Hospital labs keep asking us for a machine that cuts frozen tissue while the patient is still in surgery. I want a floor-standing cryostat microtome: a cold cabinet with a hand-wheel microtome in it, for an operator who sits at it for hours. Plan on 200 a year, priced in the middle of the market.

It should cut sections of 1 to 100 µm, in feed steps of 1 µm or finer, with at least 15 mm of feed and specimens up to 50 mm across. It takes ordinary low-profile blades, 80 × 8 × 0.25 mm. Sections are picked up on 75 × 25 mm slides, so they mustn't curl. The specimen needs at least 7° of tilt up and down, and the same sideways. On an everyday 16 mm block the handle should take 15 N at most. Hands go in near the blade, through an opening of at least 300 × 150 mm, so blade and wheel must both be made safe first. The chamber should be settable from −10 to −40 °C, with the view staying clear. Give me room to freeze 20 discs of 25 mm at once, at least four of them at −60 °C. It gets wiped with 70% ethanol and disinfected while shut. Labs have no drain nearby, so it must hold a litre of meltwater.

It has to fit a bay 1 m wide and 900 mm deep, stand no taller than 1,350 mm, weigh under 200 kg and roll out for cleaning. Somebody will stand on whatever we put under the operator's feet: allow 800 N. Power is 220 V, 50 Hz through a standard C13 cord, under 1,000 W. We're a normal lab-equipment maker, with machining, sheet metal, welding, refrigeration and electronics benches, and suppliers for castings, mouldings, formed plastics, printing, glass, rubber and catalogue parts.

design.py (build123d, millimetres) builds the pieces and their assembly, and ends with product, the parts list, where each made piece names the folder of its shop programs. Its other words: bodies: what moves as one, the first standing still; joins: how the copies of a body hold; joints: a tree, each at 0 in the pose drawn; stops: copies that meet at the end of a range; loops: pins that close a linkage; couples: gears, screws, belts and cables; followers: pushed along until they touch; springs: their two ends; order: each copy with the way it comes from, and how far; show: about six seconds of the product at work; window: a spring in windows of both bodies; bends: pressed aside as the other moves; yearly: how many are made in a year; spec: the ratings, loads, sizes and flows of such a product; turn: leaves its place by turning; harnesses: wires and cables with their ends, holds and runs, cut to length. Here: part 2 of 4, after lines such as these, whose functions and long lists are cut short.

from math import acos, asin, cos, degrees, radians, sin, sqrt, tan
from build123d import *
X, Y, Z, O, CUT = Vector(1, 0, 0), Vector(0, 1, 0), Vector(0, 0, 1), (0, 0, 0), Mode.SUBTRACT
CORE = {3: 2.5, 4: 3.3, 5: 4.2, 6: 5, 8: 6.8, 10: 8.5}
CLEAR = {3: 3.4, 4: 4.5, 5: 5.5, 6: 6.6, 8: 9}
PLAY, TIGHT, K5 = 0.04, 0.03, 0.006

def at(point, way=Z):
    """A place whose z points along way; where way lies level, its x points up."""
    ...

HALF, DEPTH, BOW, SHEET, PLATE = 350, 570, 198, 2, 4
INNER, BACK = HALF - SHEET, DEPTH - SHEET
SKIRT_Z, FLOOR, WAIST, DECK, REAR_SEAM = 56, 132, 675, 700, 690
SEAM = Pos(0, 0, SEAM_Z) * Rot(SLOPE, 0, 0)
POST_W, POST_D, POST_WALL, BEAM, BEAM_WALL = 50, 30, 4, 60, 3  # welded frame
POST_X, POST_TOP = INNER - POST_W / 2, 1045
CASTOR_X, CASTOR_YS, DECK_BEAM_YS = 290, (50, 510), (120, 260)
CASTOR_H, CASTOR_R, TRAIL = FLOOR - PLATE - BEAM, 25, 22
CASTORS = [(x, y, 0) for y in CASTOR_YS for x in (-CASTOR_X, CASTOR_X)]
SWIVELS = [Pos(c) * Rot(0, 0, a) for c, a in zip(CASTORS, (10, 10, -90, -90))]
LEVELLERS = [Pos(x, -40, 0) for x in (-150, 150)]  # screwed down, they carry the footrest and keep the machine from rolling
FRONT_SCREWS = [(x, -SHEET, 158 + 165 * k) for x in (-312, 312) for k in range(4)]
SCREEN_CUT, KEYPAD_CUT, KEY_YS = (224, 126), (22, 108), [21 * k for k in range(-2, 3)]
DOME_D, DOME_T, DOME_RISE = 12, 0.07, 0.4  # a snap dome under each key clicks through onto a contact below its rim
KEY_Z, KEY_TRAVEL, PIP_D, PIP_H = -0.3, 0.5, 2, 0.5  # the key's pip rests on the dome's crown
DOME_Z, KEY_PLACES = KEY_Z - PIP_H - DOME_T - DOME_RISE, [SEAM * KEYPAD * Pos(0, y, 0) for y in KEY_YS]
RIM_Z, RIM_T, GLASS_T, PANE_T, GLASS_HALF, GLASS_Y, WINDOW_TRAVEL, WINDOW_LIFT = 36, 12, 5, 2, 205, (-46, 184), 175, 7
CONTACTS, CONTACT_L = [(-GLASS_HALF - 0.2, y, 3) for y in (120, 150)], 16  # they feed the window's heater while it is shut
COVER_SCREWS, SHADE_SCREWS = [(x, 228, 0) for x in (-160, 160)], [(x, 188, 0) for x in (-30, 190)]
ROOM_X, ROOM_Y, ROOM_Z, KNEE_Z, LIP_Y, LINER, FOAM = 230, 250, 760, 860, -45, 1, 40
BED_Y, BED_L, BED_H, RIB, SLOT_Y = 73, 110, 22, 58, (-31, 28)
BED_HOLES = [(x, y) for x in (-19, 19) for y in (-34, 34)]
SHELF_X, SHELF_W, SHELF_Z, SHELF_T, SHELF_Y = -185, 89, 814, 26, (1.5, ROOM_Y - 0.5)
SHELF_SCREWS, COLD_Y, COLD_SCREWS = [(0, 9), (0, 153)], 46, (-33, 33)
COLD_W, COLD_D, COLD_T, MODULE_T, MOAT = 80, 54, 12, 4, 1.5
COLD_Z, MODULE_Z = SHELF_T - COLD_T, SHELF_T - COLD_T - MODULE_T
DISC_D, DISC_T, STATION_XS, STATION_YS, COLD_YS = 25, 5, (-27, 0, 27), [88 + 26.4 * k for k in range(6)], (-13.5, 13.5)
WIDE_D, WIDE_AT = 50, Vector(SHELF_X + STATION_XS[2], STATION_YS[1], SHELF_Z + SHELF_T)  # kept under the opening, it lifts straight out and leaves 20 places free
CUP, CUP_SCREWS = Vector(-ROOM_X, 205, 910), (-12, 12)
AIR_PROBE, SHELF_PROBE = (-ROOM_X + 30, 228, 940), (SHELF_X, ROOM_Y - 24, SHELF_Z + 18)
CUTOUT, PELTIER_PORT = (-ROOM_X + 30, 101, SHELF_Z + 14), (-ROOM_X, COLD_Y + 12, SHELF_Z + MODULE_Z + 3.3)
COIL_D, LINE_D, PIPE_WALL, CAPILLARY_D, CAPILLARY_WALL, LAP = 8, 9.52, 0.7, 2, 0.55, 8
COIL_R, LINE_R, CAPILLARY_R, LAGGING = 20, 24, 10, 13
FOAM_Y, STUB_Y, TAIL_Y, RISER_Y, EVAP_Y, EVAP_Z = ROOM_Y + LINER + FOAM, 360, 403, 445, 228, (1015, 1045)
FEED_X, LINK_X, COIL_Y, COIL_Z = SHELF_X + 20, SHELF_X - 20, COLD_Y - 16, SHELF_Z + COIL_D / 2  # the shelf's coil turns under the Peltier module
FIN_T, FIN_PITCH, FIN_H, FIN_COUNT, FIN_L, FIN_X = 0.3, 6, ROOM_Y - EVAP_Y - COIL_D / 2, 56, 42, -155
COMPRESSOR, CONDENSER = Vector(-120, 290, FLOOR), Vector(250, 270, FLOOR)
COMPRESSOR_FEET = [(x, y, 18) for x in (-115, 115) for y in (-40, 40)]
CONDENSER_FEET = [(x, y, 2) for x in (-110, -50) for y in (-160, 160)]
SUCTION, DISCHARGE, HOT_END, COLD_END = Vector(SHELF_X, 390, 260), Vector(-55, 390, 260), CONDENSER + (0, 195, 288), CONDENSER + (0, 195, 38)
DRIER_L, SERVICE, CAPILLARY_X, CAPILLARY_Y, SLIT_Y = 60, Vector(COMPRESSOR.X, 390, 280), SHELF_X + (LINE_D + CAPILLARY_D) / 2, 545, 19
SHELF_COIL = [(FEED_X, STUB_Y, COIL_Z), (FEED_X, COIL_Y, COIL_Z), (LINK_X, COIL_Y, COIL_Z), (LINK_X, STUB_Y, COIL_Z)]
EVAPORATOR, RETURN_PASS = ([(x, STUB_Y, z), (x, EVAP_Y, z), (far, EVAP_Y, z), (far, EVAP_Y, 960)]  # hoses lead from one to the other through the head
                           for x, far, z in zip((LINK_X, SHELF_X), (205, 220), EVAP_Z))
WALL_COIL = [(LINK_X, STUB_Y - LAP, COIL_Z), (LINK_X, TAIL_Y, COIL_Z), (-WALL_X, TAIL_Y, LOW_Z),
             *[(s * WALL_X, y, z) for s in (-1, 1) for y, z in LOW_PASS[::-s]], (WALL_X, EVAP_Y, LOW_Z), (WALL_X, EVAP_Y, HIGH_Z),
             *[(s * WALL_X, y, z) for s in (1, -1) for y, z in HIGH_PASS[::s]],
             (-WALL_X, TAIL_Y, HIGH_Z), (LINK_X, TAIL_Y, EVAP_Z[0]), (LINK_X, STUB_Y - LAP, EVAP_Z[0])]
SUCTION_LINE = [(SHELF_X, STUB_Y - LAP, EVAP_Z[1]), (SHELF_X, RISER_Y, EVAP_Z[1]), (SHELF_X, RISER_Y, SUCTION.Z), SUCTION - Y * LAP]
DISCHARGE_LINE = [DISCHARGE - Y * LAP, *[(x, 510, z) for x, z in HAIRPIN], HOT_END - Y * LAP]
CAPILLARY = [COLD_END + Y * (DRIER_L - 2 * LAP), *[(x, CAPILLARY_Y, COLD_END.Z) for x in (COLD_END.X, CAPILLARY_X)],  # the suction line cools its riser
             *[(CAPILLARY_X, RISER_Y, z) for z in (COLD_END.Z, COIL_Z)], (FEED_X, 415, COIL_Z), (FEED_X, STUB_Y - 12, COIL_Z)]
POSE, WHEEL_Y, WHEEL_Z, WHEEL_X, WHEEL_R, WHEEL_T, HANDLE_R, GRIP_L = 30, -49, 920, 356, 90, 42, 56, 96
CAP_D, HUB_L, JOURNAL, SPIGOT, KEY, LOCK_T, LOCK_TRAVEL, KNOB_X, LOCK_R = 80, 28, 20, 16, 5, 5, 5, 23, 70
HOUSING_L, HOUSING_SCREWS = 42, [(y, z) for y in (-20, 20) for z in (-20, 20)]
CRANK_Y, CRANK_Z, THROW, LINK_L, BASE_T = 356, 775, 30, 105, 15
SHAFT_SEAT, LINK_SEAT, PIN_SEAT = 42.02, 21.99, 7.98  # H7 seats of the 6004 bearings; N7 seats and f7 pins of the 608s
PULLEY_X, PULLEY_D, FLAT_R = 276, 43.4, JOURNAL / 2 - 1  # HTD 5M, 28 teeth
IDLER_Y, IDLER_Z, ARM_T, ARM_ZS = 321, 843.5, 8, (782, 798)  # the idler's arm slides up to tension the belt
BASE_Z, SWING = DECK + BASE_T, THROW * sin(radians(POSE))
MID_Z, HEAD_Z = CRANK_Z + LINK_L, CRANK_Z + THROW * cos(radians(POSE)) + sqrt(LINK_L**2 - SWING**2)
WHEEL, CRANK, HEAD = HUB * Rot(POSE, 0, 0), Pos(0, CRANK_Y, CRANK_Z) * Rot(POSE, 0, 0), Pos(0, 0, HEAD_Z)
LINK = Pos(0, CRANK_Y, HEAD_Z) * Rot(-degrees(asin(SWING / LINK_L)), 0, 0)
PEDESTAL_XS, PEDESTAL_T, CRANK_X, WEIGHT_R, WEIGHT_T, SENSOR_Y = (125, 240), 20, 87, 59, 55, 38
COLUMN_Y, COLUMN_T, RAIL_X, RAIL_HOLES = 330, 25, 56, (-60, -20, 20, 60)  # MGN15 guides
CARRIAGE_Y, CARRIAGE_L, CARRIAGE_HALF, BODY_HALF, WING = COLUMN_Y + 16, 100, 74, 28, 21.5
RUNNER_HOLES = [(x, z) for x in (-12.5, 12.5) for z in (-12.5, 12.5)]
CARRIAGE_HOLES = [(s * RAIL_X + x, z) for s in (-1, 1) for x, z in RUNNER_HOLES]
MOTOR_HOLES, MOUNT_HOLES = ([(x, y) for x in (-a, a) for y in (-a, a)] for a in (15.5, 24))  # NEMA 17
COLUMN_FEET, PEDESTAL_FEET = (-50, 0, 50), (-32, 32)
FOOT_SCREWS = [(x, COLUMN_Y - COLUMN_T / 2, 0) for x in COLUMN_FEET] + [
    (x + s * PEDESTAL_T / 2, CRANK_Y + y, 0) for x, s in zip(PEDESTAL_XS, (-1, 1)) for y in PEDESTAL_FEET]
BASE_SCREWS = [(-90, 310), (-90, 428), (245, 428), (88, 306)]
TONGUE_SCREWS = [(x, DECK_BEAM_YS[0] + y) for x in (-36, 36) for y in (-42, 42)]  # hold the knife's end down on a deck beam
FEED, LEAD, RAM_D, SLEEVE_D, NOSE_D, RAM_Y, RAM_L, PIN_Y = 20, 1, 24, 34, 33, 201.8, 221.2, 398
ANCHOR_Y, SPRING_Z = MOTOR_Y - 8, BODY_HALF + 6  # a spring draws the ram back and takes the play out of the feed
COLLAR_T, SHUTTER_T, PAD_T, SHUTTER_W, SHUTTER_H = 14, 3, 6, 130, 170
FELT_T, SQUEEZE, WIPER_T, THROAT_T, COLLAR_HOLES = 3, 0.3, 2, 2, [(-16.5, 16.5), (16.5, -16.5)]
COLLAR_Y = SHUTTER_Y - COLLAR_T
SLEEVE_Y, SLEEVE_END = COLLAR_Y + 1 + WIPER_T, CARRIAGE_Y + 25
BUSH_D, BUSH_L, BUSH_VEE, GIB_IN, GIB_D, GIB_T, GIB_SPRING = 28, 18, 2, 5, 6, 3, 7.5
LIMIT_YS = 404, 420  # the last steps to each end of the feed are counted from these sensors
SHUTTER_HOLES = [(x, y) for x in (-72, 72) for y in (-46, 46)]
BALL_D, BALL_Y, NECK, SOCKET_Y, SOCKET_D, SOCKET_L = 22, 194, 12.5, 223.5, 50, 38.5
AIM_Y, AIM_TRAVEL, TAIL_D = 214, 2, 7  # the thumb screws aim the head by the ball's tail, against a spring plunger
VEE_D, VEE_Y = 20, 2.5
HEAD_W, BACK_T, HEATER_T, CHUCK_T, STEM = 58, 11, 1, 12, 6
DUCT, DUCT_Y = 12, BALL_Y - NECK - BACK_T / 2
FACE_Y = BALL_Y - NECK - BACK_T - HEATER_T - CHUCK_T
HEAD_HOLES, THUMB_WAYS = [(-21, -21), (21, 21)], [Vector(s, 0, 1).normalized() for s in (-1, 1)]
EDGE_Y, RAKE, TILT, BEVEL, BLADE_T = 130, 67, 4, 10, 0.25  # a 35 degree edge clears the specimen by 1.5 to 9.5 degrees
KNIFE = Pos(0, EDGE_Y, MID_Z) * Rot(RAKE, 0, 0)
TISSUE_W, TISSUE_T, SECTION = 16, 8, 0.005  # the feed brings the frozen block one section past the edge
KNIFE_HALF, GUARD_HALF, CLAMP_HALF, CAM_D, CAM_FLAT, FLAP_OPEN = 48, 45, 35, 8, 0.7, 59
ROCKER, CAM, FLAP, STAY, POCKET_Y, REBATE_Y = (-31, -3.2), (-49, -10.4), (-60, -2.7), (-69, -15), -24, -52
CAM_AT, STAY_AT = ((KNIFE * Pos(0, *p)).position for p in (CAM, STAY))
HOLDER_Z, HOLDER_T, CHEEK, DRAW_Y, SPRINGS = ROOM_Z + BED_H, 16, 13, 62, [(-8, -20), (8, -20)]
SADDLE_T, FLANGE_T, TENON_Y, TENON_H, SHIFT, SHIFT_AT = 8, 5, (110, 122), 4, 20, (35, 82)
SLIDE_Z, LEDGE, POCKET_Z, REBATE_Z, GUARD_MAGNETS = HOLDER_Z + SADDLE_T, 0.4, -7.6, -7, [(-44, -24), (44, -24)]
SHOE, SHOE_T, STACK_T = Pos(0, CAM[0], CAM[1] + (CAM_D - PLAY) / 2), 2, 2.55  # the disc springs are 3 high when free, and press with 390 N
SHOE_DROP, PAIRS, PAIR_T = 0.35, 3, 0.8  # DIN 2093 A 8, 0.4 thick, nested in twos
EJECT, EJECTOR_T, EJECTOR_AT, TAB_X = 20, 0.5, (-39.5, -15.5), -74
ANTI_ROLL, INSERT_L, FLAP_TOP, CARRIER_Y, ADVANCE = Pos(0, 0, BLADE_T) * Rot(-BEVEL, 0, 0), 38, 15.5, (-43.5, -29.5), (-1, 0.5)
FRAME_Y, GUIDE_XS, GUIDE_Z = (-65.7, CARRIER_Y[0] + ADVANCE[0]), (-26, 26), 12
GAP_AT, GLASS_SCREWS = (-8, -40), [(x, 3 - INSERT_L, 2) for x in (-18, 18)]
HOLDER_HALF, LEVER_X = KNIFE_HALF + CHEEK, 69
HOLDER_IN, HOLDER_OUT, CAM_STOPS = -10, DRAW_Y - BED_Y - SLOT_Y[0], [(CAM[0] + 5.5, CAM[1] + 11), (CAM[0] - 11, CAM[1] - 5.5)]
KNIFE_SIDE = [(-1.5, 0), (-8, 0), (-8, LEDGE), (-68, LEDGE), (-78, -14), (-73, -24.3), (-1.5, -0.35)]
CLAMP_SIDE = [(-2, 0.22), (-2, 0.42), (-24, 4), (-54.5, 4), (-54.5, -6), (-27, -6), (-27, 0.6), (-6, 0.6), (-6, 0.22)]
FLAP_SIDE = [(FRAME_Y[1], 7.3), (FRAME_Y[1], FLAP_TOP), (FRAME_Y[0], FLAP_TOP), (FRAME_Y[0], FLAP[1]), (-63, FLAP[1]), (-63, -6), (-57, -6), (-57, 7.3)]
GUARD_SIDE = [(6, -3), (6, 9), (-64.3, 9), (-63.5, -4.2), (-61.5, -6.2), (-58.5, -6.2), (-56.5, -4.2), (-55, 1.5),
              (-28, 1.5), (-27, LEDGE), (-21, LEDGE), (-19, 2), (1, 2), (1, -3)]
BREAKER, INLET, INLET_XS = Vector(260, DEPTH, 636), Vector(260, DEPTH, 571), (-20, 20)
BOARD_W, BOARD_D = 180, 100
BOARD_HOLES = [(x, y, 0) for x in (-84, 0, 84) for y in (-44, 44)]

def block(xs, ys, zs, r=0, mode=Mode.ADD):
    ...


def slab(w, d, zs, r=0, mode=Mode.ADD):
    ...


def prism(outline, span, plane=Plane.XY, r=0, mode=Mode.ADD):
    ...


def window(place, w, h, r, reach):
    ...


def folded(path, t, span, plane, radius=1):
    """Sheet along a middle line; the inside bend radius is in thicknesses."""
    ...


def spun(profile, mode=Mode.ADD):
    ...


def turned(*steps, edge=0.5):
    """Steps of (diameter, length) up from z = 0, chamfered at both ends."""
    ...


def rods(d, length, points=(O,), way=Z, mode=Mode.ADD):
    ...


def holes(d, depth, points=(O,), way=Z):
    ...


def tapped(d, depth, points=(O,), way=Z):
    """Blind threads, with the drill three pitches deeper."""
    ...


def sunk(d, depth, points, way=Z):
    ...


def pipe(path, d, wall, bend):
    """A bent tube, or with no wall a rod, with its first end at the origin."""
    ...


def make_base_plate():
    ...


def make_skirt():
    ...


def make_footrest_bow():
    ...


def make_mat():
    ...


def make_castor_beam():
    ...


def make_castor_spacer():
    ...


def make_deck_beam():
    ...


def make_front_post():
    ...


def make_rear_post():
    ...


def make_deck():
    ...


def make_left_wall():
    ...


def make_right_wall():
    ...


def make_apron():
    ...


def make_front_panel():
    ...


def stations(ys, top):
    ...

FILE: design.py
def make_shelf():
    with BuildPart() as p:
        block((-SHELF_W / 2, SHELF_W / 2), SHELF_Y, (0, SHELF_T))
        x, y = COLD_W / 2 + MOAT, COLD_D / 2 + MOAT
        block((-x, x), (COLD_Y - y, COLD_Y + y), (MODULE_Z, SHELF_T), 3 + MOAT, CUT)
        block((-24.1, 24.1), (COIL_Y - 4.1, ROOM_Y + 40), (0, 8), 24, CUT)  # groove for the coil
        block((-15.9, 15.9), (COIL_Y + 5, SHELF_Y[1]), (0, 8), 15.8)
        block((-15.9, 15.9), (COIL_Y + 40, SHELF_Y[1]), (0, 8))
        stations(STATION_YS, SHELF_T)
        holes(3, MODULE_Z, [(x, COLD_Y) for x in COLD_SCREWS])
        sunk(3, SHELF_T, [(x, y, SHELF_T) for x, y in SHELF_SCREWS], -Z)
        holes(6.2, ROOM_Y - SHELF_PROBE[1], [(0, SHELF_Y[1], SHELF_PROBE[2] - SHELF_Z)], -Y)
        for (_, y, z), depth in ((CUTOUT, ROOM_X + CUTOUT[0]), (PELTIER_PORT, 4)):
            holes(6.2, depth, [(-SHELF_W / 2, y, z - SHELF_Z)], X)
    return p.part


def make_peltier_plate():
    with BuildPart() as p:
        slab(COLD_W, COLD_D, (0, COLD_T), 3)
        stations(COLD_YS, COLD_T)
        sunk(3, COLD_T, [(x, 0, COLD_T) for x in COLD_SCREWS], -Z)
    return p.part


def make_extractor_holder():
    with BuildPart() as p:
        block((0, 30), (-22, 22), (-9, 9))
        rods(44, 18, [(30, 0, -9)])
        holes(34, 13, [(30, 0, 9)], -Z)
        tapped(4, 8, [(0, y, 0) for y in CUP_SCREWS], X)
    return p.part


def make_evaporator_cover():
    with BuildPart() as p:
        folded([(240, -0.75), (201, -0.75), (201, -62)], 1.5, (-222, 222), Plane.YZ)
        with BuildSketch(Plane((0, 201, -31), X, Y)):
            with GridLocations(11, 0, 38, 1):
                SlotOverall(44, 4.5, rotation=90)
        extrude(amount=2, both=True, mode=CUT)
        holes(4.2, 1.5, COVER_SCREWS, -Z)
    return p.part


def make_lamp_shade():
    with BuildPart() as p:
        folded([(200, -0.75), (170, -0.75), (170, -32)], 1.5, (-45, 205), Plane.YZ)
        prism([(-45, 0), (-45, -10), (-20, -32), (180, -32), (205, -10), (205, 0)], (-210, -160), Plane.XZ, mode=Mode.INTERSECT)
        holes(4.2, 1.5, SHADE_SCREWS, -Z)
    return p.part


# ---- Cooling circuit

def make_shelf_coil():
    return pipe(SHELF_COIL, COIL_D, PIPE_WALL, COIL_R)


def make_evaporator():
    return pipe(EVAPORATOR, COIL_D, PIPE_WALL, COIL_R)


def make_return_pass():
    return pipe(RETURN_PASS, COIL_D, PIPE_WALL, COIL_R)


def make_wall_coil():
    return pipe(WALL_COIL, LINE_D, PIPE_WALL, LINE_R)


def make_suction_line():
    return pipe(SUCTION_LINE, LINE_D, PIPE_WALL, LINE_R)


def make_discharge_line():
    return pipe(DISCHARGE_LINE, LINE_D, PIPE_WALL, LINE_R)


def make_capillary():
    return pipe(CAPILLARY, CAPILLARY_D, CAPILLARY_WALL, CAPILLARY_R)


def make_reducer():
    with BuildPart() as p:
        turned((6.5, LAP), (COIL_D, 3), edge=0.3)
        holes(CAPILLARY_D + 0.1, LAP + 3)
    return p.part


def make_pipe_cradle():
    with BuildPart() as p:  # pushed on after brazing: its eye takes the drier, its slit the capillary
        height = COLD_END.Z - FLOOR
        block((0, height + 14), (-25, 8), (-5, 5))
        holes(19.1, 10, [(height, 0, -5)])
        for width, ys in ((17, (0, 8)), (CAPILLARY_D, (-25, CAPILLARY_D / 2 - SLIT_Y))):
            block((height - width / 2, height + width / 2), ys, (-5, 5), mode=CUT)
    return p.part


def make_fins():
    with BuildPart() as p:
        last = (FIN_COUNT - 1) * FIN_PITCH + FIN_T / 2
        block((-FIN_T / 2, last), (0, FIN_L), (0, FIN_H))
        with Locations(*[((k + 0.5) * FIN_PITCH, FIN_L / 2, FIN_H / 2 + (FIN_T if k % 2 else -FIN_T)) for k in range(FIN_COUNT - 1)]):
            Box(FIN_PITCH - FIN_T, FIN_L, FIN_H, mode=CUT)
    return p.part


def make_air_baffle():
    with BuildPart() as p:  # keeps the fan from drawing its own warm air back through the condenser
        x, top = CONDENSER.X + 21, 333
        folded([(x, 0), (x, top), (INNER, top)], SHEET, (3 - BACK, -3), Plane.XZ)
        block((x - 5, x + 5), (CONDENSER.Y - 177, CONDENSER.Y + 177), (0, 317), mode=CUT)
        for y in (0, BACK):
            block((INNER - POST_W - 1, HALF), (y - POST_D - 1, y + POST_D + 1), (0, top + 5), mode=CUT)
    return p.part


def make_lagging(path, d=LINE_D):
    return pipe(path, d + 0.1 + 2 * LAGGING, LAGGING, LINE_R)


def make_suction_lagging():
    start = Vector(SHELF_X, FOAM_Y, EVAP_Z[1])
    with BuildPart() as p:
        add(Pos(start) * make_lagging([start, SUCTION_LINE[1], Vector(SUCTION_LINE[2]) + Z * 40]))
        add(Pos(CAPILLARY[3]) * pipe(CAPILLARY[3:], CAPILLARY_D + 1, None, CAPILLARY_R), mode=CUT)
    return p.part


# ---- Handwheel and drive

def make_handwheel():
    with BuildPart() as p:
        spun([(0, 0), (WHEEL_R - 2, 0), (WHEEL_R, 2), (WHEEL_R, WHEEL_T - 5), (WHEEL_R - 8, WHEEL_T), (0, WHEEL_T)])
        holes(SPIGOT, WHEEL_T)
        holes(30, WHEEL_T, [(0, 0, HUB_L)])
        holes(CAP_D, 3, [(0, 0, WHEEL_T)], -Z)
        block((0, SPIGOT / 2 + 2.3), (-(KEY + PLAY) / 2, (KEY + PLAY) / 2), (0, HUB_L), mode=CUT)  # DIN 6885 keyway
        for x, ys in ((HANDLE_R + 9, (-38, -8)), (HANDLE_R + 9, (8, 38)), (LOCK_R + 7.5, (-38, 38))):
            block((x, WHEEL_R + 20), ys, (0, WHEEL_T - 7), 8.5, CUT)
        holes(10, 39, [(LOCK_R, 0, 0)])  # the greased pin runs in a rib close under its knob
        tapped(8, 16, [(HANDLE_R, 0, WHEEL_T)], -Z)
        window(at((LOCK_R + 7.5, 0, KNOB_X - LOCK_TRAVEL / 2), X), 5 + LOCK_TRAVEL, 6.6, 3.2, 7)
    return p.part


def make_wheel_cap():
    with BuildPart() as p:
        rods(CAP_D - 0.4, 3)
        block((CAP_D / 2 - 4, CAP_D), (-4, 4), (0, 3), mode=CUT)
    return p.part


def make_handle():
    with BuildPart() as p:
        turned((32, GRIP_L), edge=3)
        holes(10.2, GRIP_L)
        holes(17, GRIP_L - 89, [(0, 0, GRIP_L)], -Z)
    return p.part


def make_lock_pin():
    with BuildPart() as p:
        turned((6, LOCK_TRAVEL), (10 - 2 * PLAY, 4), (7.5, 2), (10 - 2 * PLAY, 27))
        holes(5, 10, [(-5, 0, KNOB_X)], X)
    return p.part


def make_lock_ring():
    with BuildPart() as p:  # twelve lock places
        rods(2 * LOCK_R + 20, LOCK_T)
        holes(JOURNAL + 2, LOCK_T)
        with PolarLocations(LOCK_R, 12):
            Hole(3.25)
        sunk(5, LOCK_T, [(x, y, LOCK_T) for x, y in HOUSING_SCREWS], -Z)
    return p.part


def make_wheel_housing():
    with BuildPart() as p:
        turned((70, HOUSING_L))
        holes(36, HOUSING_L)
        holes(SHAFT_SEAT, HOUSING_L, [(0, 0, 2.8)])
        tapped(5, 11, [(x, y, HOUSING_L) for x, y in HOUSING_SCREWS], -Z)
    return p.part


def pulley_flat(z):
    block((FLAT_R, JOURNAL), (-JOURNAL, JOURNAL), (z - 5, z + 5), mode=CUT)


def make_wheel_shaft():
    with BuildPart() as p:
        seat, length = WHEEL_X - PULLEY_X, WHEEL_X - PULLEY_X + HUB_L - 0.5
        turned((JOURNAL + K5, 45), (25, 15), (JOURNAL + K5, 20), (SPIGOT - PLAY, HUB_L - 0.5))
        pulley_flat(24)
        window(at((SPIGOT / 2, 0, seat + 13), X), 20, KEY, 2.4, 3)
        tapped(6, 12, [(0, 0, length)], -Z)
    return p.part


def make_microtome_base():
    with BuildPart() as p:
        prism([(-45, 15), (45, 15), (45, 296), (262, 296), (262, 440), (-102, 440), (-102, 296), (-45, 296)], (0, BASE_T), r=4)
        sunk(8, BASE_T, FOOT_SCREWS)
        holes(CLEAR[6], BASE_T, BASE_SCREWS)
        holes(6, BASE_T, TONGUE_SCREWS)
        holes(5, BASE_T, [(x, BED_Y + y) for x, y in BED_HOLES])
    return p.part


def make_column():
    with BuildPart() as p:
        mid = MID_Z - BASE_Z
        block((-68, 68), (-COLUMN_T, 0), (0, mid + 80))
        window(at((0, 0, mid), Y), 2 * THROW + SLEEVE_D + 6, SLEEVE_D + 6, SLEEVE_D / 2, COLUMN_T)
        tapped(3, 8, [(x, 0, mid + z) for x in (-RAIL_X, RAIL_X) for z in RAIL_HOLES], -Y)
        tapped(8, 18, [(x, -COLUMN_T / 2, 0) for x in COLUMN_FEET])
    return p.part


def make_pedestal():
    with BuildPart() as p:
        block((BASE_Z - CRANK_Z, 30), (-48, 48), (0, PEDESTAL_T), 2)
        holes(SHAFT_SEAT, 12)
        holes(36, PEDESTAL_T)
        holes(8, PEDESTAL_T, [(0, -SENSOR_Y)])
        holes(6, PEDESTAL_T, [(z - CRANK_Z, CRANK_Y - IDLER_Y) for z in ARM_ZS])
        tapped(8, 18, [(BASE_Z - CRANK_Z, y, PEDESTAL_T / 2) for y in PEDESTAL_FEET], X)
    return p.part


def make_idler_arm():
    with BuildPart() as p:
        low, high = (z - IDLER_Z for z in ARM_ZS)
        block((low - 12, 10), (-10, 10), (0, ARM_T), 4)
        window(Pos((low + high) / 2, 0, 0), high - low + 14, CLEAR[6], 3.2, ARM_T)
        holes(8, ARM_T)
    return p.part


def make_crankshaft():
    with BuildPart() as p:
        left, right = PEDESTAL_XS
        turned((SPIGOT - PLAY, 16), (JOURNAL + K5, left - CRANK_X - 16), (25, right - left), (JOURNAL + K5, PULLEY_X + 19 - right))
        pulley_flat(PULLEY_X - 5 - CRANK_X)
        holes(5, SPIGOT, [(0, -SPIGOT / 2, 8)], Y)
    return p.part


def make_crank():
    with BuildPart() as p:
        block((-15, THROW + 11), (-15, 15), (0, 16), 10)
        holes(SPIGOT, 16)
        holes(8, 16, [(THROW, 0)])
        holes(5, 30, [(0, -15, 8)], Y)
    return p.part


def make_counterweight():
    with BuildPart() as p:  # two of them balance the carriage
        with BuildSketch() as s:
            Circle(WEIGHT_R)
            split(bisect_by=Plane.YZ, keep=Keep.BOTTOM)
            Circle(21)
            fillet(s.vertices().filter_by(lambda v: 20 < abs(v.Y) < 22), 11)
        extrude(amount=WEIGHT_T)
        holes(25.1, WEIGHT_T)
        holes(8, 21, [(0, 0, WEIGHT_T / 2)], X)
    return p.part


def make_link():
    with BuildPart() as p:
        with BuildSketch():
            SlotCenterPoint((-LINK_L / 2, 0), (0, 0), 30)
        extrude(amount=7)
        holes(LINK_SEAT, 7, [O, (-LINK_L, 0)])
    return p.part


def make_link_pin():
    with BuildPart() as p:
        turned((8 + TIGHT, 14), (11, 3), (PIN_SEAT, 7), (7, 0.95), (PIN_SEAT, 1.55), edge=0.3)
    return p.part


def make_carriage():
    with BuildPart() as p:
        block((-CARRIAGE_HALF, CARRIAGE_HALF), (0, WING), (-BODY_HALF, BODY_HALF))
        block((-BODY_HALF, BODY_HALF), (0, CARRIAGE_L), (-BODY_HALF, BODY_HALF))
        fillet([e for e in p.edges().filter_by(Axis.Z) if abs(e.center().X) < 30 and e.center().Y < 30], 11)
        holes(8, BODY_HALF, [(0, y - CARRIAGE_Y) for y in (ANCHOR_Y, SLEEVE_END - GIB_IN)])
        holes(SLEEVE_D, SLEEVE_END - CARRIAGE_Y, way=Y)
        holes(RAM_D + 1, CARRIAGE_L, way=Y)
        pin = PIN_Y - CARRIAGE_Y
        block((-4.02, 4.02), (pin - FEED - 4, pin + 4), (10, BODY_HALF), 3.5, CUT)
        holes(CLEAR[3], WING, [(x, 0, z) for x, z in CARRIAGE_HOLES], Y)
        holes(8, 17, [(CARRIAGE_HALF, CRANK_Y - CARRIAGE_Y, 0)], -X)
        holes(8, BODY_HALF, [(0, y - CARRIAGE_Y, 0) for y in LIMIT_YS], X)
        tapped(3, 8, [(x, CARRIAGE_L, z) for x, z in MOUNT_HOLES], -Y)
    return p.part


# ---- Feed and head

def make_sleeve():
    with BuildPart() as p:  # stainless, to lead little heat in
        length = SLEEVE_END - SLEEVE_Y
        turned((NOSE_D, CARRIAGE_Y - SLEEVE_Y), (SLEEVE_D + 2 * TIGHT, SLEEVE_END - CARRIAGE_Y))
        holes(RAM_D + 1, length)
        for z, s in ((0, 1), (length, -1)):
            holes(BUSH_D, BUSH_L, [(0, 0, z)], Z * s)
            holes(GIB_D + 0.5, SLEEVE_D, [(0, 0, z + s * GIB_IN)], X * -s)
    return p.part


def make_ram_bush():
    with BuildPart() as p:
        turned((BUSH_D - PLAY, BUSH_L), edge=0.3)
        holes(RAM_D, BUSH_L)
        holes(RAM_D - BUSH_VEE, BUSH_L, [(BUSH_VEE, 0)])
        holes(GIB_D + 0.2, BUSH_D, [(0, 0, GIB_IN)], -X)
    return p.part


def make_gib_pad():
    return make_round((GIB_D, GIB_T))


def make_gib_spring():
    return make_round((GIB_D, GIB_SPRING), bore=4.2)


def make_ram_wiper():
    return make_round((NOSE_D, WIPER_T), bore=RAM_D - 0.5)


def aiming_holes(screw, plunger, z):
    for d, way in ((screw, X + Y), (screw, X - Y), (plunger, -X)):
        holes(d, SOCKET_D, [(0, 0, z)], way.normalized())


def make_ram():
    with BuildPart() as p:
        turned((RAM_D - PLAY, RAM_L))
        holes(9, 40, [(0, 0, RAM_L)], -Z)
        holes(16, 14, [(0, 0, RAM_L)], -Z)
        holes(8, RAM_D, [(0, 0, PIN_Y - RAM_Y)], X)
        holes(16, 19)
        aiming_holes(CLEAR[5], 10.5, AIM_Y - RAM_Y)
    return p.part


def make_feed_nut():
    with BuildPart() as p:
        turned((16 - PLAY, 14))
        holes(8, 14)  # M8 x 1
    return p.part


def make_lead_screw():
    with BuildPart() as p:
        turned((16, 16), (6.5, 3), (8, 37), edge=0.7)  # M8 x 1
        holes(5, 13)
        holes(4, 8, [(0, 0, 6)], X)
    return p.part


def make_motor_plate():
    with BuildPart() as p:
        slab(60, 60, (0, 5), 3)
        holes(22.3, 5)
        sunk(3, 5, MOTOR_HOLES)
        holes(CLEAR[3], 5, MOUNT_HOLES)
    return p.part


def make_shutter():
    with BuildPart() as p:
        slab(SHUTTER_H, SHUTTER_W, (0, SHUTTER_T), 2)
        holes(NOSE_D + 0.3, SHUTTER_T)
        sunk(3, SHUTTER_T, SHUTTER_HOLES)
        sunk(3, SHUTTER_T, [(x, y, SHUTTER_T) for x, y in COLLAR_HOLES], -Z)
    return p.part


def make_shutter_pad():
    with BuildPart() as p:  # slides on the slot's seal, and shrinks in the cold as the shutter does
        slab(SHUTTER_H, SHUTTER_W, (0, PAD_T), 2)
        holes(NOSE_D + 0.3, PAD_T)
        holes(3, PAD_T, SHUTTER_HOLES)
    return p.part


def make_collar():
    with BuildPart() as p:
        turned((60, COLLAR_T))
        holes(RAM_D + 1, COLLAR_T)
        holes(NOSE_D + 0.1, COLLAR_T, [(0, 0, SLEEVE_Y - WIPER_T - COLLAR_Y)])
        for d, way in ((4, X), (8, -X)):
            holes(d, 30, [(0, 0, SLEEVE_Y + GIB_IN - COLLAR_Y)], way)
        tapped(3, 8, [(x, y, COLLAR_T) for x, y in COLLAR_HOLES], -Z)
    return p.part


def make_ball_socket():
    with BuildPart() as p:
        turned((SOCKET_D, SOCKET_L))
        holes(RAM_D, SOCKET_Y - RAM_Y)
        holes(BALL_D + 0.1, SOCKET_Y - BALL_Y)
        with Locations((0, 0, SOCKET_Y - BALL_Y)):
            Sphere(BALL_D / 2 + 0.05, mode=CUT)
        holes(19.5, SOCKET_L)
        holes(VEE_D, SOCKET_L, [(0, VEE_Y)])  # the lever wedges the ball between this relief's two edges
        holes(5, SOCKET_D, [(0, 0, SOCKET_Y - BALL_Y)], -Y)
        holes(4, SOCKET_D, [(0, 0, SOCKET_Y - AIM_Y)], -Y)
        aiming_holes(5, 10, SOCKET_Y - AIM_Y)
    return p.part


def make_ball_stud():
    with BuildPart() as p:
        Sphere(BALL_D / 2)
        rods(12, NECK)
        rods(TAIL_D, AIM_Y - BALL_Y + 4, way=-Z)
        tapped(6, 12, [(0, 0, NECK)], -Z)
    return p.part


def make_head_back():
    with BuildPart() as p:  # the refrigerant boils in three drilled ducts
        slab(HEAD_W, HEAD_W, (0, BACK_T), 8)
        sunk(6, BACK_T, [(0, 0, BACK_T)], -Z)
        sunk(4, BACK_T, HEAD_HOLES)
        ports, cross = [(-HEAD_W / 2, y, BACK_T / 2) for y in (-DUCT, DUCT)], [(DUCT, HEAD_W / 2, BACK_T / 2)]
        holes(CORE[6], HEAD_W / 2 + DUCT + 4, ports, X)
        holes(6, 8, ports, X)
        holes(4.5, HEAD_W / 2 + DUCT, cross, -Y)
        tapped(6, 8, cross, -Y)
    return p.part


def make_chuck():
    with BuildPart() as p:
        slab(HEAD_W, HEAD_W, (0, CHUCK_T), 8)
        holes(STEM, CHUCK_T)
        holes(5, HEAD_W, [(0, 0, CHUCK_T - 6)], Y)
        tapped(4, 8, HEAD_HOLES)
    return p.part


def disc_groove(face, mode=Mode.ADD):
    spun([(7, face - 1), (10, face - 1), (10, face), (7, face)], mode)


def make_specimen_disc():
    with BuildPart() as p:
        turned((STEM - 2 * PLAY, 9), (DISC_D, DISC_T))
        disc_groove(9 + DISC_T, CUT)
    return p.part


def make_wide_disc():
    with BuildPart() as p:  # for specimens up to 50 mm across
        top = 9 + DISC_T
        turned((STEM - 2 * PLAY, 9), (WIDE_D, DISC_T))
        disc_groove(top, CUT)
        spun([(17, top - 1), (20, top - 1), (20, top), (17, top)], CUT)
    return p.part


def make_frozen_tissue():
    with BuildPart() as p:  # its bed of embedding medium freezes into the disc's groove
        slab(TISSUE_W, TISSUE_W, (0, TISSUE_T), 2)
        rods(DISC_D - 2, 2)
        disc_groove(0)
    return p.part


# ---- Blade holder

def make_holder_base():
    with BuildPart() as p:
        block((-41, 41), (50, 132), (-10, HOLDER_T), 3)
        block((-RIB / 2 - 0.1, RIB / 2 + 0.1), (40, 140), (-10, 0), mode=CUT)
        block((-41, 41), (74, 132), (SADDLE_T, HOLDER_T), mode=CUT)
        block((-41, 41), TENON_Y, (SADDLE_T, SADDLE_T + TENON_H))
        holes(CLEAR[5], HOLDER_T, [(0, DRAW_Y)])
        holes(5, SADDLE_T + 10, [(*SHIFT_AT, -10)])
    return p.part


def make_cross_slide():
    with BuildPart() as p:  # brings a fresh stretch of the edge under the specimen
        x, down = HOLDER_HALF, -Z * SLIDE_Z
        block((-x, x), (75, 132), (0, 10), 3)
        block((-x, x), (75, 92), (FLANGE_T, 10), mode=CUT)
        block((-x, x), (TENON_Y[0] - 0.05, TENON_Y[1] + 0.05), (0, TENON_H + 0.3), mode=CUT)
        window(Pos(*SHIFT_AT), 2 * SHIFT + 5, CLEAR[5], 2.7, FLANGE_T)
        for xs in ((-x, -KNIFE_HALF), (KNIFE_HALF + 0.2, x)):
            block(xs, (105, 129), (10, 57), 2)
        holes(CAM_D, 2 * x, [CAM_AT + down - X * x], X)
        holes(7.9, x, [STAY_AT + down], -X)  # the clamp screw's play here is the tilt
        holes(6, CHEEK, [(KNIFE * Pos(x, *stop)).position + down for stop in CAM_STOPS], -X)
    return p.part


def make_draw_nut():
    with BuildPart() as p:
        reach = BED_Y + SLOT_Y[1] - DRAW_Y + HOLDER_IN
        block((-8.5, 8.5), (-7.5, reach), (0, 6), 7.5)
        block((-3.9, 3.9), (-6, reach), (6, 20), 3.5)
        holes(5, 20)
    return p.part


def make_knife_block():
    with BuildPart() as p:
        prism(KNIFE_SIDE, (-KNIFE_HALF, KNIFE_HALF), Plane.YZ)
        block((-CLAMP_HALF - 0.2, CLAMP_HALF + 0.2), (-90, POCKET_Y), (POCKET_Z, 1), 3, CUT)
        for xs in ((-60, 1 - GUARD_HALF), (GUARD_HALF - 1, 60)):
            block(xs, (-90, REBATE_Y), (REBATE_Z, 1), 3, CUT)
        holes(CAM_D, 2 * KNIFE_HALF, [(-KNIFE_HALF, *CAM)], X)
        holes(4, 2 * KNIFE_HALF, [(-KNIFE_HALF, *ROCKER)], X)
        holes(3, 2 * KNIFE_HALF, [(-KNIFE_HALF, *FLAP)], X)
        holes(4.5, 4.8, [(x, y, LEDGE) for x, y in SPRINGS], -Z)
        holes(6.1, 3, [(x, y, LEDGE) for x, y in GUARD_MAGNETS], -Z)
        block((-60, -12.5), (EJECTOR_AT[1] - 4.15, EJECTOR_AT[1] + 4.15), (0, 1), 2.6, CUT)
        holes(3, 10, [EJECTOR_AT], -Z)
        tapped(5, 19, [(-KNIFE_HALF, *STAY)], X)
    return p.part


def make_ejector():
    with BuildPart() as p:  # its finger pushes the blade's end; its slotted leg runs in the block's groove
        t, (x, y) = EJECTOR_T, EJECTOR_AT
        folded([(TAB_X, 10), (TAB_X, t / 2), (x + 4, t / 2)], t, (3.5, 4 - y), Plane.XZ, 4)
        block((-KNIFE_HALF - EJECT - 0.5, 0), (y + 4, -7.8), (0, t), mode=CUT)
        block((-41, 0), (-8, 0), (0, t), mode=CUT)
        window(Pos(x - EJECT / 2, y), EJECT + 4, 4.2, 2, t)
    return p.part


def make_blade_guard():
    with BuildPart() as p:
        folded([(-GUARD_HALF, -66), (-GUARD_HALF, 5), (GUARD_HALF, 5), (GUARD_HALF, -66)], 1.5, (-7, 10), Plane.XY)
        prism(GUARD_SIDE, (-KNIFE_HALF, KNIFE_HALF), Plane.YZ, mode=Mode.INTERSECT)
        holes(3.3, 2 * KNIFE_HALF, [(-KNIFE_HALF, *FLAP)], X)
    return p.part


def rocking_plate(side, axis, d):
    prism(side, (-CLAMP_HALF, CLAMP_HALF), Plane.YZ)
    for s in (-1, 1):
        holes(d, 9, [(s * CLAMP_HALF, *axis)], X * -s)


def make_clamp_plate():
    with BuildPart() as p:
        rocking_plate(CLAMP_SIDE, ROCKER, 2.85)
        holes(4.1, 12, [SHOE.position])
        holes(8.3, SHOE_T + STACK_T, [SHOE.position])
    return p.part


def make_cam_shoe():
    with BuildPart() as p:  # the cam lifts it off its clip and squeezes the disc springs, which take up play and wear
        turned((8, SHOE_T), (4, 8.75), (3.2, 0.65), (4, 1.6), edge=0.2)  # DIN 6799 groove
    return p.part


def make_anti_roll_frame():
    with BuildPart() as p:
        rocking_plate(FLAP_SIDE, FLAP, 3 + PLAY)
        holes(3 + PLAY, 12, [(x, FRAME_Y[1], GUIDE_Z) for x in GUIDE_XS], -Y)
        holes(3, 25, [(0, FRAME_Y[0], GUIDE_Z)], Y)
        holes(CLEAR[3], 12, [(0, FRAME_Y[1], GUIDE_Z)], -Y)
    return p.part


def make_glass_carrier():
    with BuildPart() as p:  # a knurled screw pushes it toward the edge, against two springs
        block((-CLAMP_HALF, CLAMP_HALF), CARRIER_Y, (4.4, FLAP_TOP))
        with Locations(ANTI_ROLL):
            Box(2 * CLAMP_HALF, INSERT_L, 2.5, align=(Align.CENTER, Align.MAX, Align.MIN), mode=CUT)
            holes(3, 12, GLASS_SCREWS)
        for d, depth in ((3 + PLAY, 14), (4.3, 4.5)):
            holes(d, depth, [(x, CARRIER_Y[1], GUIDE_Z) for x in GUIDE_XS], -Y)
        holes(3, FLAP_TOP, [GAP_AT])
    return p.part


def make_anti_roll_glass():
    with BuildPart() as p:
        block((-CLAMP_HALF, CLAMP_HALF), (-INSERT_L, 0), (0, 2))
    return p.part


def make_camshaft():
    with BuildPart() as p:  # its round side clamps, its flat lets go, and the knife block tilts on it
        d, mid = CAM_D - PLAY, HOLDER_HALF + 4.15
        turned((d, 3.1), (7, 0.95), (d, 2 * HOLDER_HALF + 0.2), (7, 0.95), (d, 12.8))
        block((-CAM_D, CAM_D), (-CAM_D, CAM_FLAT - CAM_D / 2), (mid - CLAMP_HALF - 2, mid + CLAMP_HALF + 2), mode=CUT)
        holes(5, CAM_D, [(-CAM_D / 2, 0, mid + LEVER_X)], X)
    return p.part


def make_clamp_spring():
    return make_round((4, 5), bore=3.2)


def make_feed_spring():
    return make_round((11, ANCHOR_Y - PIN_Y - 8), bore=8.8)


def make_control_board():
    with BuildPart() as p:
        slab(BOARD_W, BOARD_D, (0, 1.6))
        holes(3.2, 1.6, BOARD_HOLES)
    return p.part


# ---- Bought parts

def hexagon(flats, zs, mode=Mode.ADD):
    with BuildSketch(Plane.XY.offset(zs[0])) as s:
        RegularPolygon(flats / 2, 6, major_radius=False)
    extrude(s.sketch, zs[1] - zs[0], mode=mode)


def make_screw(name):
    standard, size = BOUGHT[name].split()[:2]
    d, length = map(int, size[1:].split("x"))
    r, pan = d / 2, {3: (2.8, 2.4), 4: (4, 3.1)}.get(d, (0, 0))
    head = {"ISO4762": [(r, 0), (0.75 * d + 0.5, 0), (0.75 * d + 0.5, d)], "ISO10642": [(r, -0.62 * d), (1.12 * d, 0)], "ISO4026": [(r, 0)],
            "ISO7045": [(r, 0), (pan[0], 0), (pan[0], pan[1] / 2), (0.6 * pan[0], pan[1])]}[standard]
    top = head[-1][1]
    with BuildPart() as p:
        spun([(0, -length), (r, -length), *head, (0, top)])
        if standard == "ISO7045":
            slab(d, 0.8, (top - 1.5, top), mode=CUT)
            slab(0.8, d, (top - 1.5, top), mode=CUT)
        else:
            hexagon(r if standard == "ISO4026" else 0.7 * d, (top - r, top), CUT)
    return p.part

def make_round(*steps, bore=0, start=0):
    """A round part: steps of (diameter, length) up from start."""
    with BuildPart() as p:
        for d, length in steps:
            rods(d, length, [(0, 0, start)])
            start += length
        if bore:
            Hole(bore / 2)
    return p.part


def make_slotted(*steps, start):
    with BuildPart() as p:
        add(make_round(*steps, start=start))
        top = p.part.bounding_box().max.Z
        slab(steps[-1][0], 0.7, (top - 1, top), mode=CUT)
    return p.part


def make_nut(d, flats, height):
    with BuildPart() as p:
        hexagon(flats, (0, height))
        holes(d, height)
    return p.part


def make_clinch_nut():
    return make_round((4.2, 0.9), (6.3, 1.5), bore=3, start=-0.9)


def make_neck_pin(length):
    return make_round((8, length - 4.5), (5.6, 2), (8, 2.5), start=3.5 - length)


def make_standoff():
    with BuildPart() as p:
        hexagon(5.5, (-10, 0))
        rods(3, 16, way=-Z)
        holes(3, 7, way=-Z)
    return p.part


def make_clip(groove=7, outside=14, t=0.9):
    with BuildPart() as p:
        add(make_round((outside, t), bore=groove))
        block((0, outside / 2), (-0.4 * groove, 0.4 * groove), (0, t), mode=CUT)
    return p.part


def make_disc_springs():
    with BuildPart() as p:  # as the shut cam squeezes them; neighbouring pairs bear on each other's rims
        high = STACK_T / PAIRS
        cone = [(2.1, high - PAIR_T), (3.9, 0), (4, 0), (4, PAIR_T), (2.2, high), (2.1, high)]
        for k in range(PAIRS):
            spun([(r, k * high + (z if k % 2 else high - z)) for r, z in cone])
    return p.part


def make_unit(*tiers, bores=(0, 0, ())):
    """A boxy unit: tiers of (width, depth, (z from, z to), corner radius), and its fixing holes."""
    with BuildPart() as p:
        for tier in tiers:
            slab(*tier)
        if bores[0]:
            holes(*bores)
    return p.part


def make_castor_fork():
    with BuildPart() as p:
        prism([(-TRAIL - 8, CASTOR_R - 6), (8 - TRAIL, CASTOR_R - 6), (20, 52), (20, 58), (-24, 58)], (-15, 15), Plane.YZ)
        block((-12.5, 12.5), (-50, 30), (0, 55), mode=CUT)
        rods(8, 34, [(-17, -TRAIL, CASTOR_R)], X)
        block((15, 42), (-14, 8), (36, 40), 1)
        rods(44, 5, [(0, 0, 58)])
    return p.part


def make_leveller():
    with BuildPart() as p:
        add(make_round((40, 10), (12, 100)))
        hexagon(17, (10, 20))
    return p.part


def make_window_heater():
    with BuildPart() as p:
        block((-GLASS_HALF, GLASS_HALF), GLASS_Y, (PANE_T, GLASS_T - PANE_T), 3)
        for x, y, _ in CONTACTS:
            block((x, -GLASS_HALF), (y - 10, y + 10), (0.5, GLASS_T))
    return p.part


def make_peltier_seal():
    with BuildPart() as p:
        slab(COLD_W + 2 * MOAT, COLD_D + 2 * MOAT, (0, COLD_T), 3 + MOAT)
        slab(COLD_W, COLD_D, (0, COLD_T), 3, CUT)
    return p.part


def make_service_valve():
    with BuildPart() as p:
        turned((10, 20), (14, 15))
        holes(COIL_D + 0.1, 20)
    return p.part


def make_hose_elbow():
    with BuildPart() as p:
        add(make_round((6, 6), (10, 10), start=-6))
        rods(7, 10, [(0, 0, 5)], X)
        holes(3.8, 13.5, [(0, 0, -6)])
        holes(3.6, 10, [(0, 0, 5)], X)
    return p.part


def make_pulley():
    with BuildPart() as p:
        turned((48, 1), (PULLEY_D, 17), (48, 1), (34, 10), edge=0.3)
        holes(JOURNAL, 29)
        holes(5, 20, [(0, 0, 24)], X)
    return p.part


def make_belt():
    with BuildPart() as p:
        with BuildSketch(Plane.YZ):
            Polygon((WHEEL_Y, WHEEL_Z), (CRANK_Y, CRANK_Z), (IDLER_Y, IDLER_Z), align=None)
            offset(amount=PULLEY_D / 2 + 2)
            offset(amount=-2, mode=CUT)
        extrude(amount=15)
    return p.part


def make_rail():
    with BuildPart() as p:
        slab(150, 15, (0, 10))
        holes(3.5, 10, [(x, 0) for x in RAIL_HOLES])
        holes(6, 4.5, [(x, 0, 10) for x in RAIL_HOLES], -Z)
    return p.part


def make_runner():
    with BuildPart() as p:
        slab(58, 32, (4, 16))
        slab(58, 15.04, (0, 10.02), mode=CUT)
        holes(3, 4, [(x, y, 16) for x, y in RUNNER_HOLES], -Z)
    return p.part


def make_motor():
    with BuildPart() as p:
        slab(42, 42, (0, 40))
        chamfer(p.edges().filter_by(Axis.Z), 4)
        rods(22, 2, way=-Z)
        holes(5.1, 33, [(0, 0, -2)])
        holes(3, 4.5, MOTOR_HOLES)
    return p.part


def make_clamp_lever(screw=30):
    with BuildPart() as p:
        rods(5, screw, way=-Z)
        rods(13, 18)
        prism([(0, 9), (45, 20), (45, 25), (0, 18)], (-4, 4), Plane.XZ, 1)
    return p.part


def make_cam_lever():
    with BuildPart() as p:
        rods(5, 42)
        with Locations((0, 0, 42)):
            Sphere(7)
    return p.part


def make_thumb_screw():
    with BuildPart() as p:
        spun([(0, 0), (0.5, 0), (2.5, 0.8), (2.5, 25), (5, 25), (5, 39), (0, 39)])
    return p.part


def make_lock_knob():
    with BuildPart() as p:
        with BuildSketch(Plane.XY.offset(12)):
            Circle(9.5)
            with PolarLocations(8.5, 6):
                Circle(3)
        extrude(amount=16)
        rods(5, 12)
    return p.part


def make_keypad():
    with BuildPart() as p:
        slab(36, 124, (0, 1.2), 3)
        slab(KEYPAD_CUT[0] - 0.3, KEYPAD_CUT[1] - 0.3, (-6, 0), 4)
        with Locations(*[(0, y, 1.2) for y in KEY_YS]):
            Box(14.2, 14.2, 4, mode=CUT)
        holes(DOME_D + 0.2, -DOME_Z, [(0, y, DOME_Z) for y in KEY_YS])
        holes(DOME_D - 2, KEY_TRAVEL - DOME_RISE, [(0, y, DOME_Z) for y in KEY_YS], -Z)
    return p.part


def make_key():
    with BuildPart() as p:
        slab(14, 14, (KEY_Z, 2))
        rods(PIP_D, PIP_H, [(0, 0, KEY_Z)], -Z)
    return p.part


def make_snap_dome():
    with BuildPart() as p:
        with BuildSketch(Plane.XZ):
            with BuildLine():
                under, over = (TangentArc((0, DOME_RISE + z), (DOME_D / 2, z), tangent=X) for z in (0, DOME_T))
                for k in (0, 1):
                    Line(under @ k, over @ k)
            make_face()
        revolve(axis=Axis.Z)
    return p.part


def make_blade():
    with BuildPart() as p:
        prism([(0, BLADE_T / 2), (-0.4, BLADE_T), (-8, BLADE_T), (-8, 0), (-0.4, 0)], (-40, 40), Plane.YZ)
    return p.part


def stubs(ends, length):
    rods(COIL_D, length, ends, -Y)
    holes(COIL_D - 2 * PIPE_WALL, length, ends, -Y)


def make_compressor():
    with BuildPart() as p:  # one circuit cools shelf, chamber and head in turn
        slab(200, 150, (14, 200), 70)
        fillet(p.edges().filter_by(Plane.XY), 45)
        slab(260, 110, (12, 15), 14)
        rods(26, 18, COMPRESSOR_FEET, -Z)
        holes(CLEAR[6], 18, COMPRESSOR_FEET, -Z)
        stubs([stub - COMPRESSOR for stub in (SUCTION, DISCHARGE, SERVICE)], 45)
    return p.part


def make_condenser():
    with BuildPart() as p:
        block((-120, 30), (-175, 175), (0, 2))
        slab(60, 350, (2, 315))
        rods(260, 50, [(-30, 0, 165)], -X)
        rods(90, 90, [(-30, 0, 165)], -X)
        holes(CLEAR[6], 2, CONDENSER_FEET, -Z)
        stubs([HOT_END - CONDENSER, COLD_END - CONDENSER], 25)
    return p.part


def make_breaker():
    with BuildPart() as p:
        slab(48, 56, (0, 4), 3)
        slab(39.6, 47.6, (-60, 0))
        prism([(-20.5, -SHEET), (20.5, -SHEET), (19.8, -10), (-19.8, -10)], (-8, 8), Plane.XZ)
        slab(36, 44, (1, 4), mode=CUT)
        block((-16, 16), (4, 12), (1, 12), 1)
    return p.part


def make_inlet():
    with BuildPart() as p:
        slab(50, 23, (0, 3), 6)
        slab(27.5, 19.5, (-20, 0), 1)
        slab(24.4, 16.4, (-14, 3), 1, CUT)
        holes(CLEAR[3], 3, [(x, 0) for x in INLET_XS])
    return p.part


def make_plug():
    with BuildPart() as p:
        slab(24, 16, (-14, 3), 1)
        slab(32, 24, (3, 26), 5)
        rods(12, 42, [(0, 0, 17)], -X)
    return p.part


def make_tie_mount():
    with BuildPart() as p:
        slab(19, 19, (0, 1), 2)
        slab(10, 6, (1, 4.5))
        slab(5, 6, (1, 3), mode=CUT)
    return p.part


def make_drier():
    with BuildPart() as p:
        turned((10, 10), (19, DRIER_L - 20), (5, 10))
        holes(COIL_D + 0.1, DRIER_L - 15)
        holes(CAPILLARY_D + 0.1, DRIER_L)
    return p.part


BOUGHT = {
    "Front screw": "ISO7045 M4x8", "Lower screw": "ISO7045 M4x8", "Upper screw": "ISO7045 M4x8", "Strip screw": "ISO7045 M4x8",
    "Filter screw": "ISO7045 M3x8", "Hood screw": "ISO4762 M5x16", "Nose screw": "ISO4762 M5x16", "Base screw": "ISO4762 M6x30",
    "Compressor screw": "ISO4762 M6x30", "Condenser screw": "ISO4762 M6x16", "Lock nut": "ISO7040 M6", "Castor nut": "ISO7040 M12",
    "Board screw": "ISO7045 M3x6", "Supply screw": "ISO7045 M3x8", "Relay screw": "ISO7045 M4x10", "Inlet screw": "ISO7045 M3x10", "Inlet nut": "ISO10511 M3",
    "Earth stud": "ISO7045 M4x20", "Earth nut": "ISO10511 M4", "Link clip": "DIN6799 7", "Friction ring": "ORING 7.5x1.5", "Flap magnet": "MAGNET 6x3",
    "Guard magnet": "MAGNET 6x3", "Filter nut": "CLINCH M3", "Tongue screw": "ISO4762 M6x16", "Duct plug": "ISO4026 M6x6 A2 with refrigerant thread sealant",
    "Shaft bearing inner": "BEARING 6004", "Shaft bearing outer": "BEARING 6004", "Link bearing inner": "BEARING 608", "Link bearing outer": "BEARING 608",
    **{name: size + " A2" for name, size in {  # in the wet of the chamber
        "Track screw": "ISO10642 M4x30", "Rim screw": "ISO10642 M3x16", "Holder screw": "ISO7045 M4x8", "Shelf screw": "ISO10642 M3x30",
        "Peltier screw": "ISO10642 M3x25", "Bed screw": "ISO4762 M5x70", "Shutter screw": "ISO10642 M3x8"}.items()},
    **{name: size + " with locking patch" for name, size in {  # on what turns or shakes
        "Foot screw": "ISO10642 M8x30", "Rail screw": "ISO4762 M3x12", "Carriage screw": "ISO4762 M3x25", "Motor screw": "ISO10642 M3x8", "Mount screw": "ISO4762 M3x12",
        "Ring screw": "ISO10642 M5x16", "Wheel screw": "ISO4762 M6x12", "Pulley screw": "ISO4026 M5x8", "Weight screw": "ISO4026 M8x8", "Coupling screw": "ISO4026 M4x5",
        "Ball screw": "ISO10642 M6x20 A2", "Head screw": "ISO10642 M4x18 A2", "Collar screw": "ISO4026 M4x10 A2", "Socket screw": "ISO4026 M4x12 A2",
        "Flange screw": "ISO10642 M3x10 A2", "Gib screw": "ISO4026 M8x8 A2", "Arm screw": "ISO4762 M6x20"}.items()},
}

if __name__ == "__main__":
    def screws(name, points, way=Z, frame=Pos()):
        screw = make_screw(name)
        return [frame * at(point, way) * screw for point in points]

    def each(piece, places):
        return [place * piece for place in places]

    SHELF, BASE, REAR = Pos(SHELF_X, 0, SHELF_Z), Pos(0, 0, DECK), Rot(-90, 0, 0)
    journals = [WHEEL * at((INNER - x, 0, 0), X) for x in (HOUSING_L - 3, 12)] + [CRANK * at((x, 0, 0), X * s) for x, s in zip(PEDESTAL_XS, (-1, 1))]
    link_eyes = [LINK * at((CARRIAGE_HALF + 3, 0, z), X) for z in (-LINK_L, 0)]
    link_pins = [CRANK * at((CRANK_X + 14, 0, THROW), -X), HEAD * at((CARRIAGE_HALF - 14, CRANK_Y, 0), X)]
    pulleys = [WHEEL * at((PULLEY_X, 0, 0), X), CRANK * at((PULLEY_X + 19, 0, 0), -X)]
    camshaft = KNIFE * at((-HOLDER_HALF - 4.15, *CAM), X)
    arm = at((PEDESTAL_XS[1] + PEDESTAL_T, IDLER_Y, IDLER_Z), X)
    bolts = [on + (x, y, -PLATE) for on, feet in ((COMPRESSOR, COMPRESSOR_FEET), (CONDENSER, CONDENSER_FEET), (Z * DECK, BASE_SCREWS)) for x, y, *_ in feet]
    levers = [HEAD * at((-STEM / 2 + PLAY - 30, FACE_Y + 6, 0), -X), HEAD * at((BALL_D / 2 + 30, BALL_Y, 0), X) * Rot(0, 0, -15),
              at((0, DRAW_Y, HOLDER_Z + HOLDER_T)) * Rot(0, 0, -135), at(STAY_AT - X * HOLDER_HALF, -X) * Rot(0, 0, -80)]

    assembly = Compound(children=[
        Pos(0, 0, FLOOR) * make_base_plate(),  # Base plate-1
        Pos(0, 0, SKIRT_Z) * make_skirt(),  # Skirt-1
        Pos(0, 0, SKIRT_Z) * make_footrest_bow(),  # Footrest bow-1
        Pos(0, 0, FLOOR) * make_mat(),  # Mat-1
        *each(make_castor_beam(), [at((-INNER, y, CASTOR_H + BEAM / 2), X) for y in CASTOR_YS]),  # Castor beam
        *each(make_castor_spacer(), [Pos(x, y, CASTOR_H + BEAM_WALL) for x, y, _ in CASTORS]),  # Castor spacer
        *each(make_deck_beam(), [at((-INNER, y, DECK - PLATE - BEAM / 2), X) for y in DECK_BEAM_YS]),  # Deck beam
        *each(make_front_post(), [Pos(s * POST_X, POST_D / 2, FLOOR) * Rot(0, 0, 90 - 90 * s) for s in (-1, 1)]),  # Front post
        *each(make_rear_post(), [Pos(s * POST_X, BACK - POST_D / 2, FLOOR) * Rot(0, 0, 90 - 90 * s) for s in (-1, 1)]),  # Rear post
        BASE * make_deck(),  # Deck-1
        Pos(-HALF, 0, 0) * make_left_wall(),  # Left wall-1
        Pos(HALF, 0, 0) * make_right_wall(),  # Right wall-1
        SEAM * make_apron(),  # Apron-1
        Pos(0, 0, FLOOR) * make_air_baffle(),  # Air baffle-1
        *each(make_round((44, 5), (12, 80), start=CASTOR_H - 5), SWIVELS),  # Castor stem
        *each(make_castor_fork(), SWIVELS),  # Castor fork
        *each(make_round((2 * CASTOR_R, 24), bore=8.1), [c * at((-12, -TRAIL, CASTOR_R), X) for c in SWIVELS]),  # Castor wheel
        *each(make_nut(12, 18, 14.4), [Pos(x, y, FLOOR) for x, y, _ in CASTORS]),  # Castor nut
        *each(make_nut(12, 19, 36), [foot * at(Z * (FLOOR - PLATE), -Z) for foot in LEVELLERS]),  # Leveller nut
        *each(make_leveller(), LEVELLERS),  # Leveller
        Pos() * make_front_panel(),  # Front panel-1
        *screws("Front screw", FRONT_SCREWS, -Y),  # Front screw
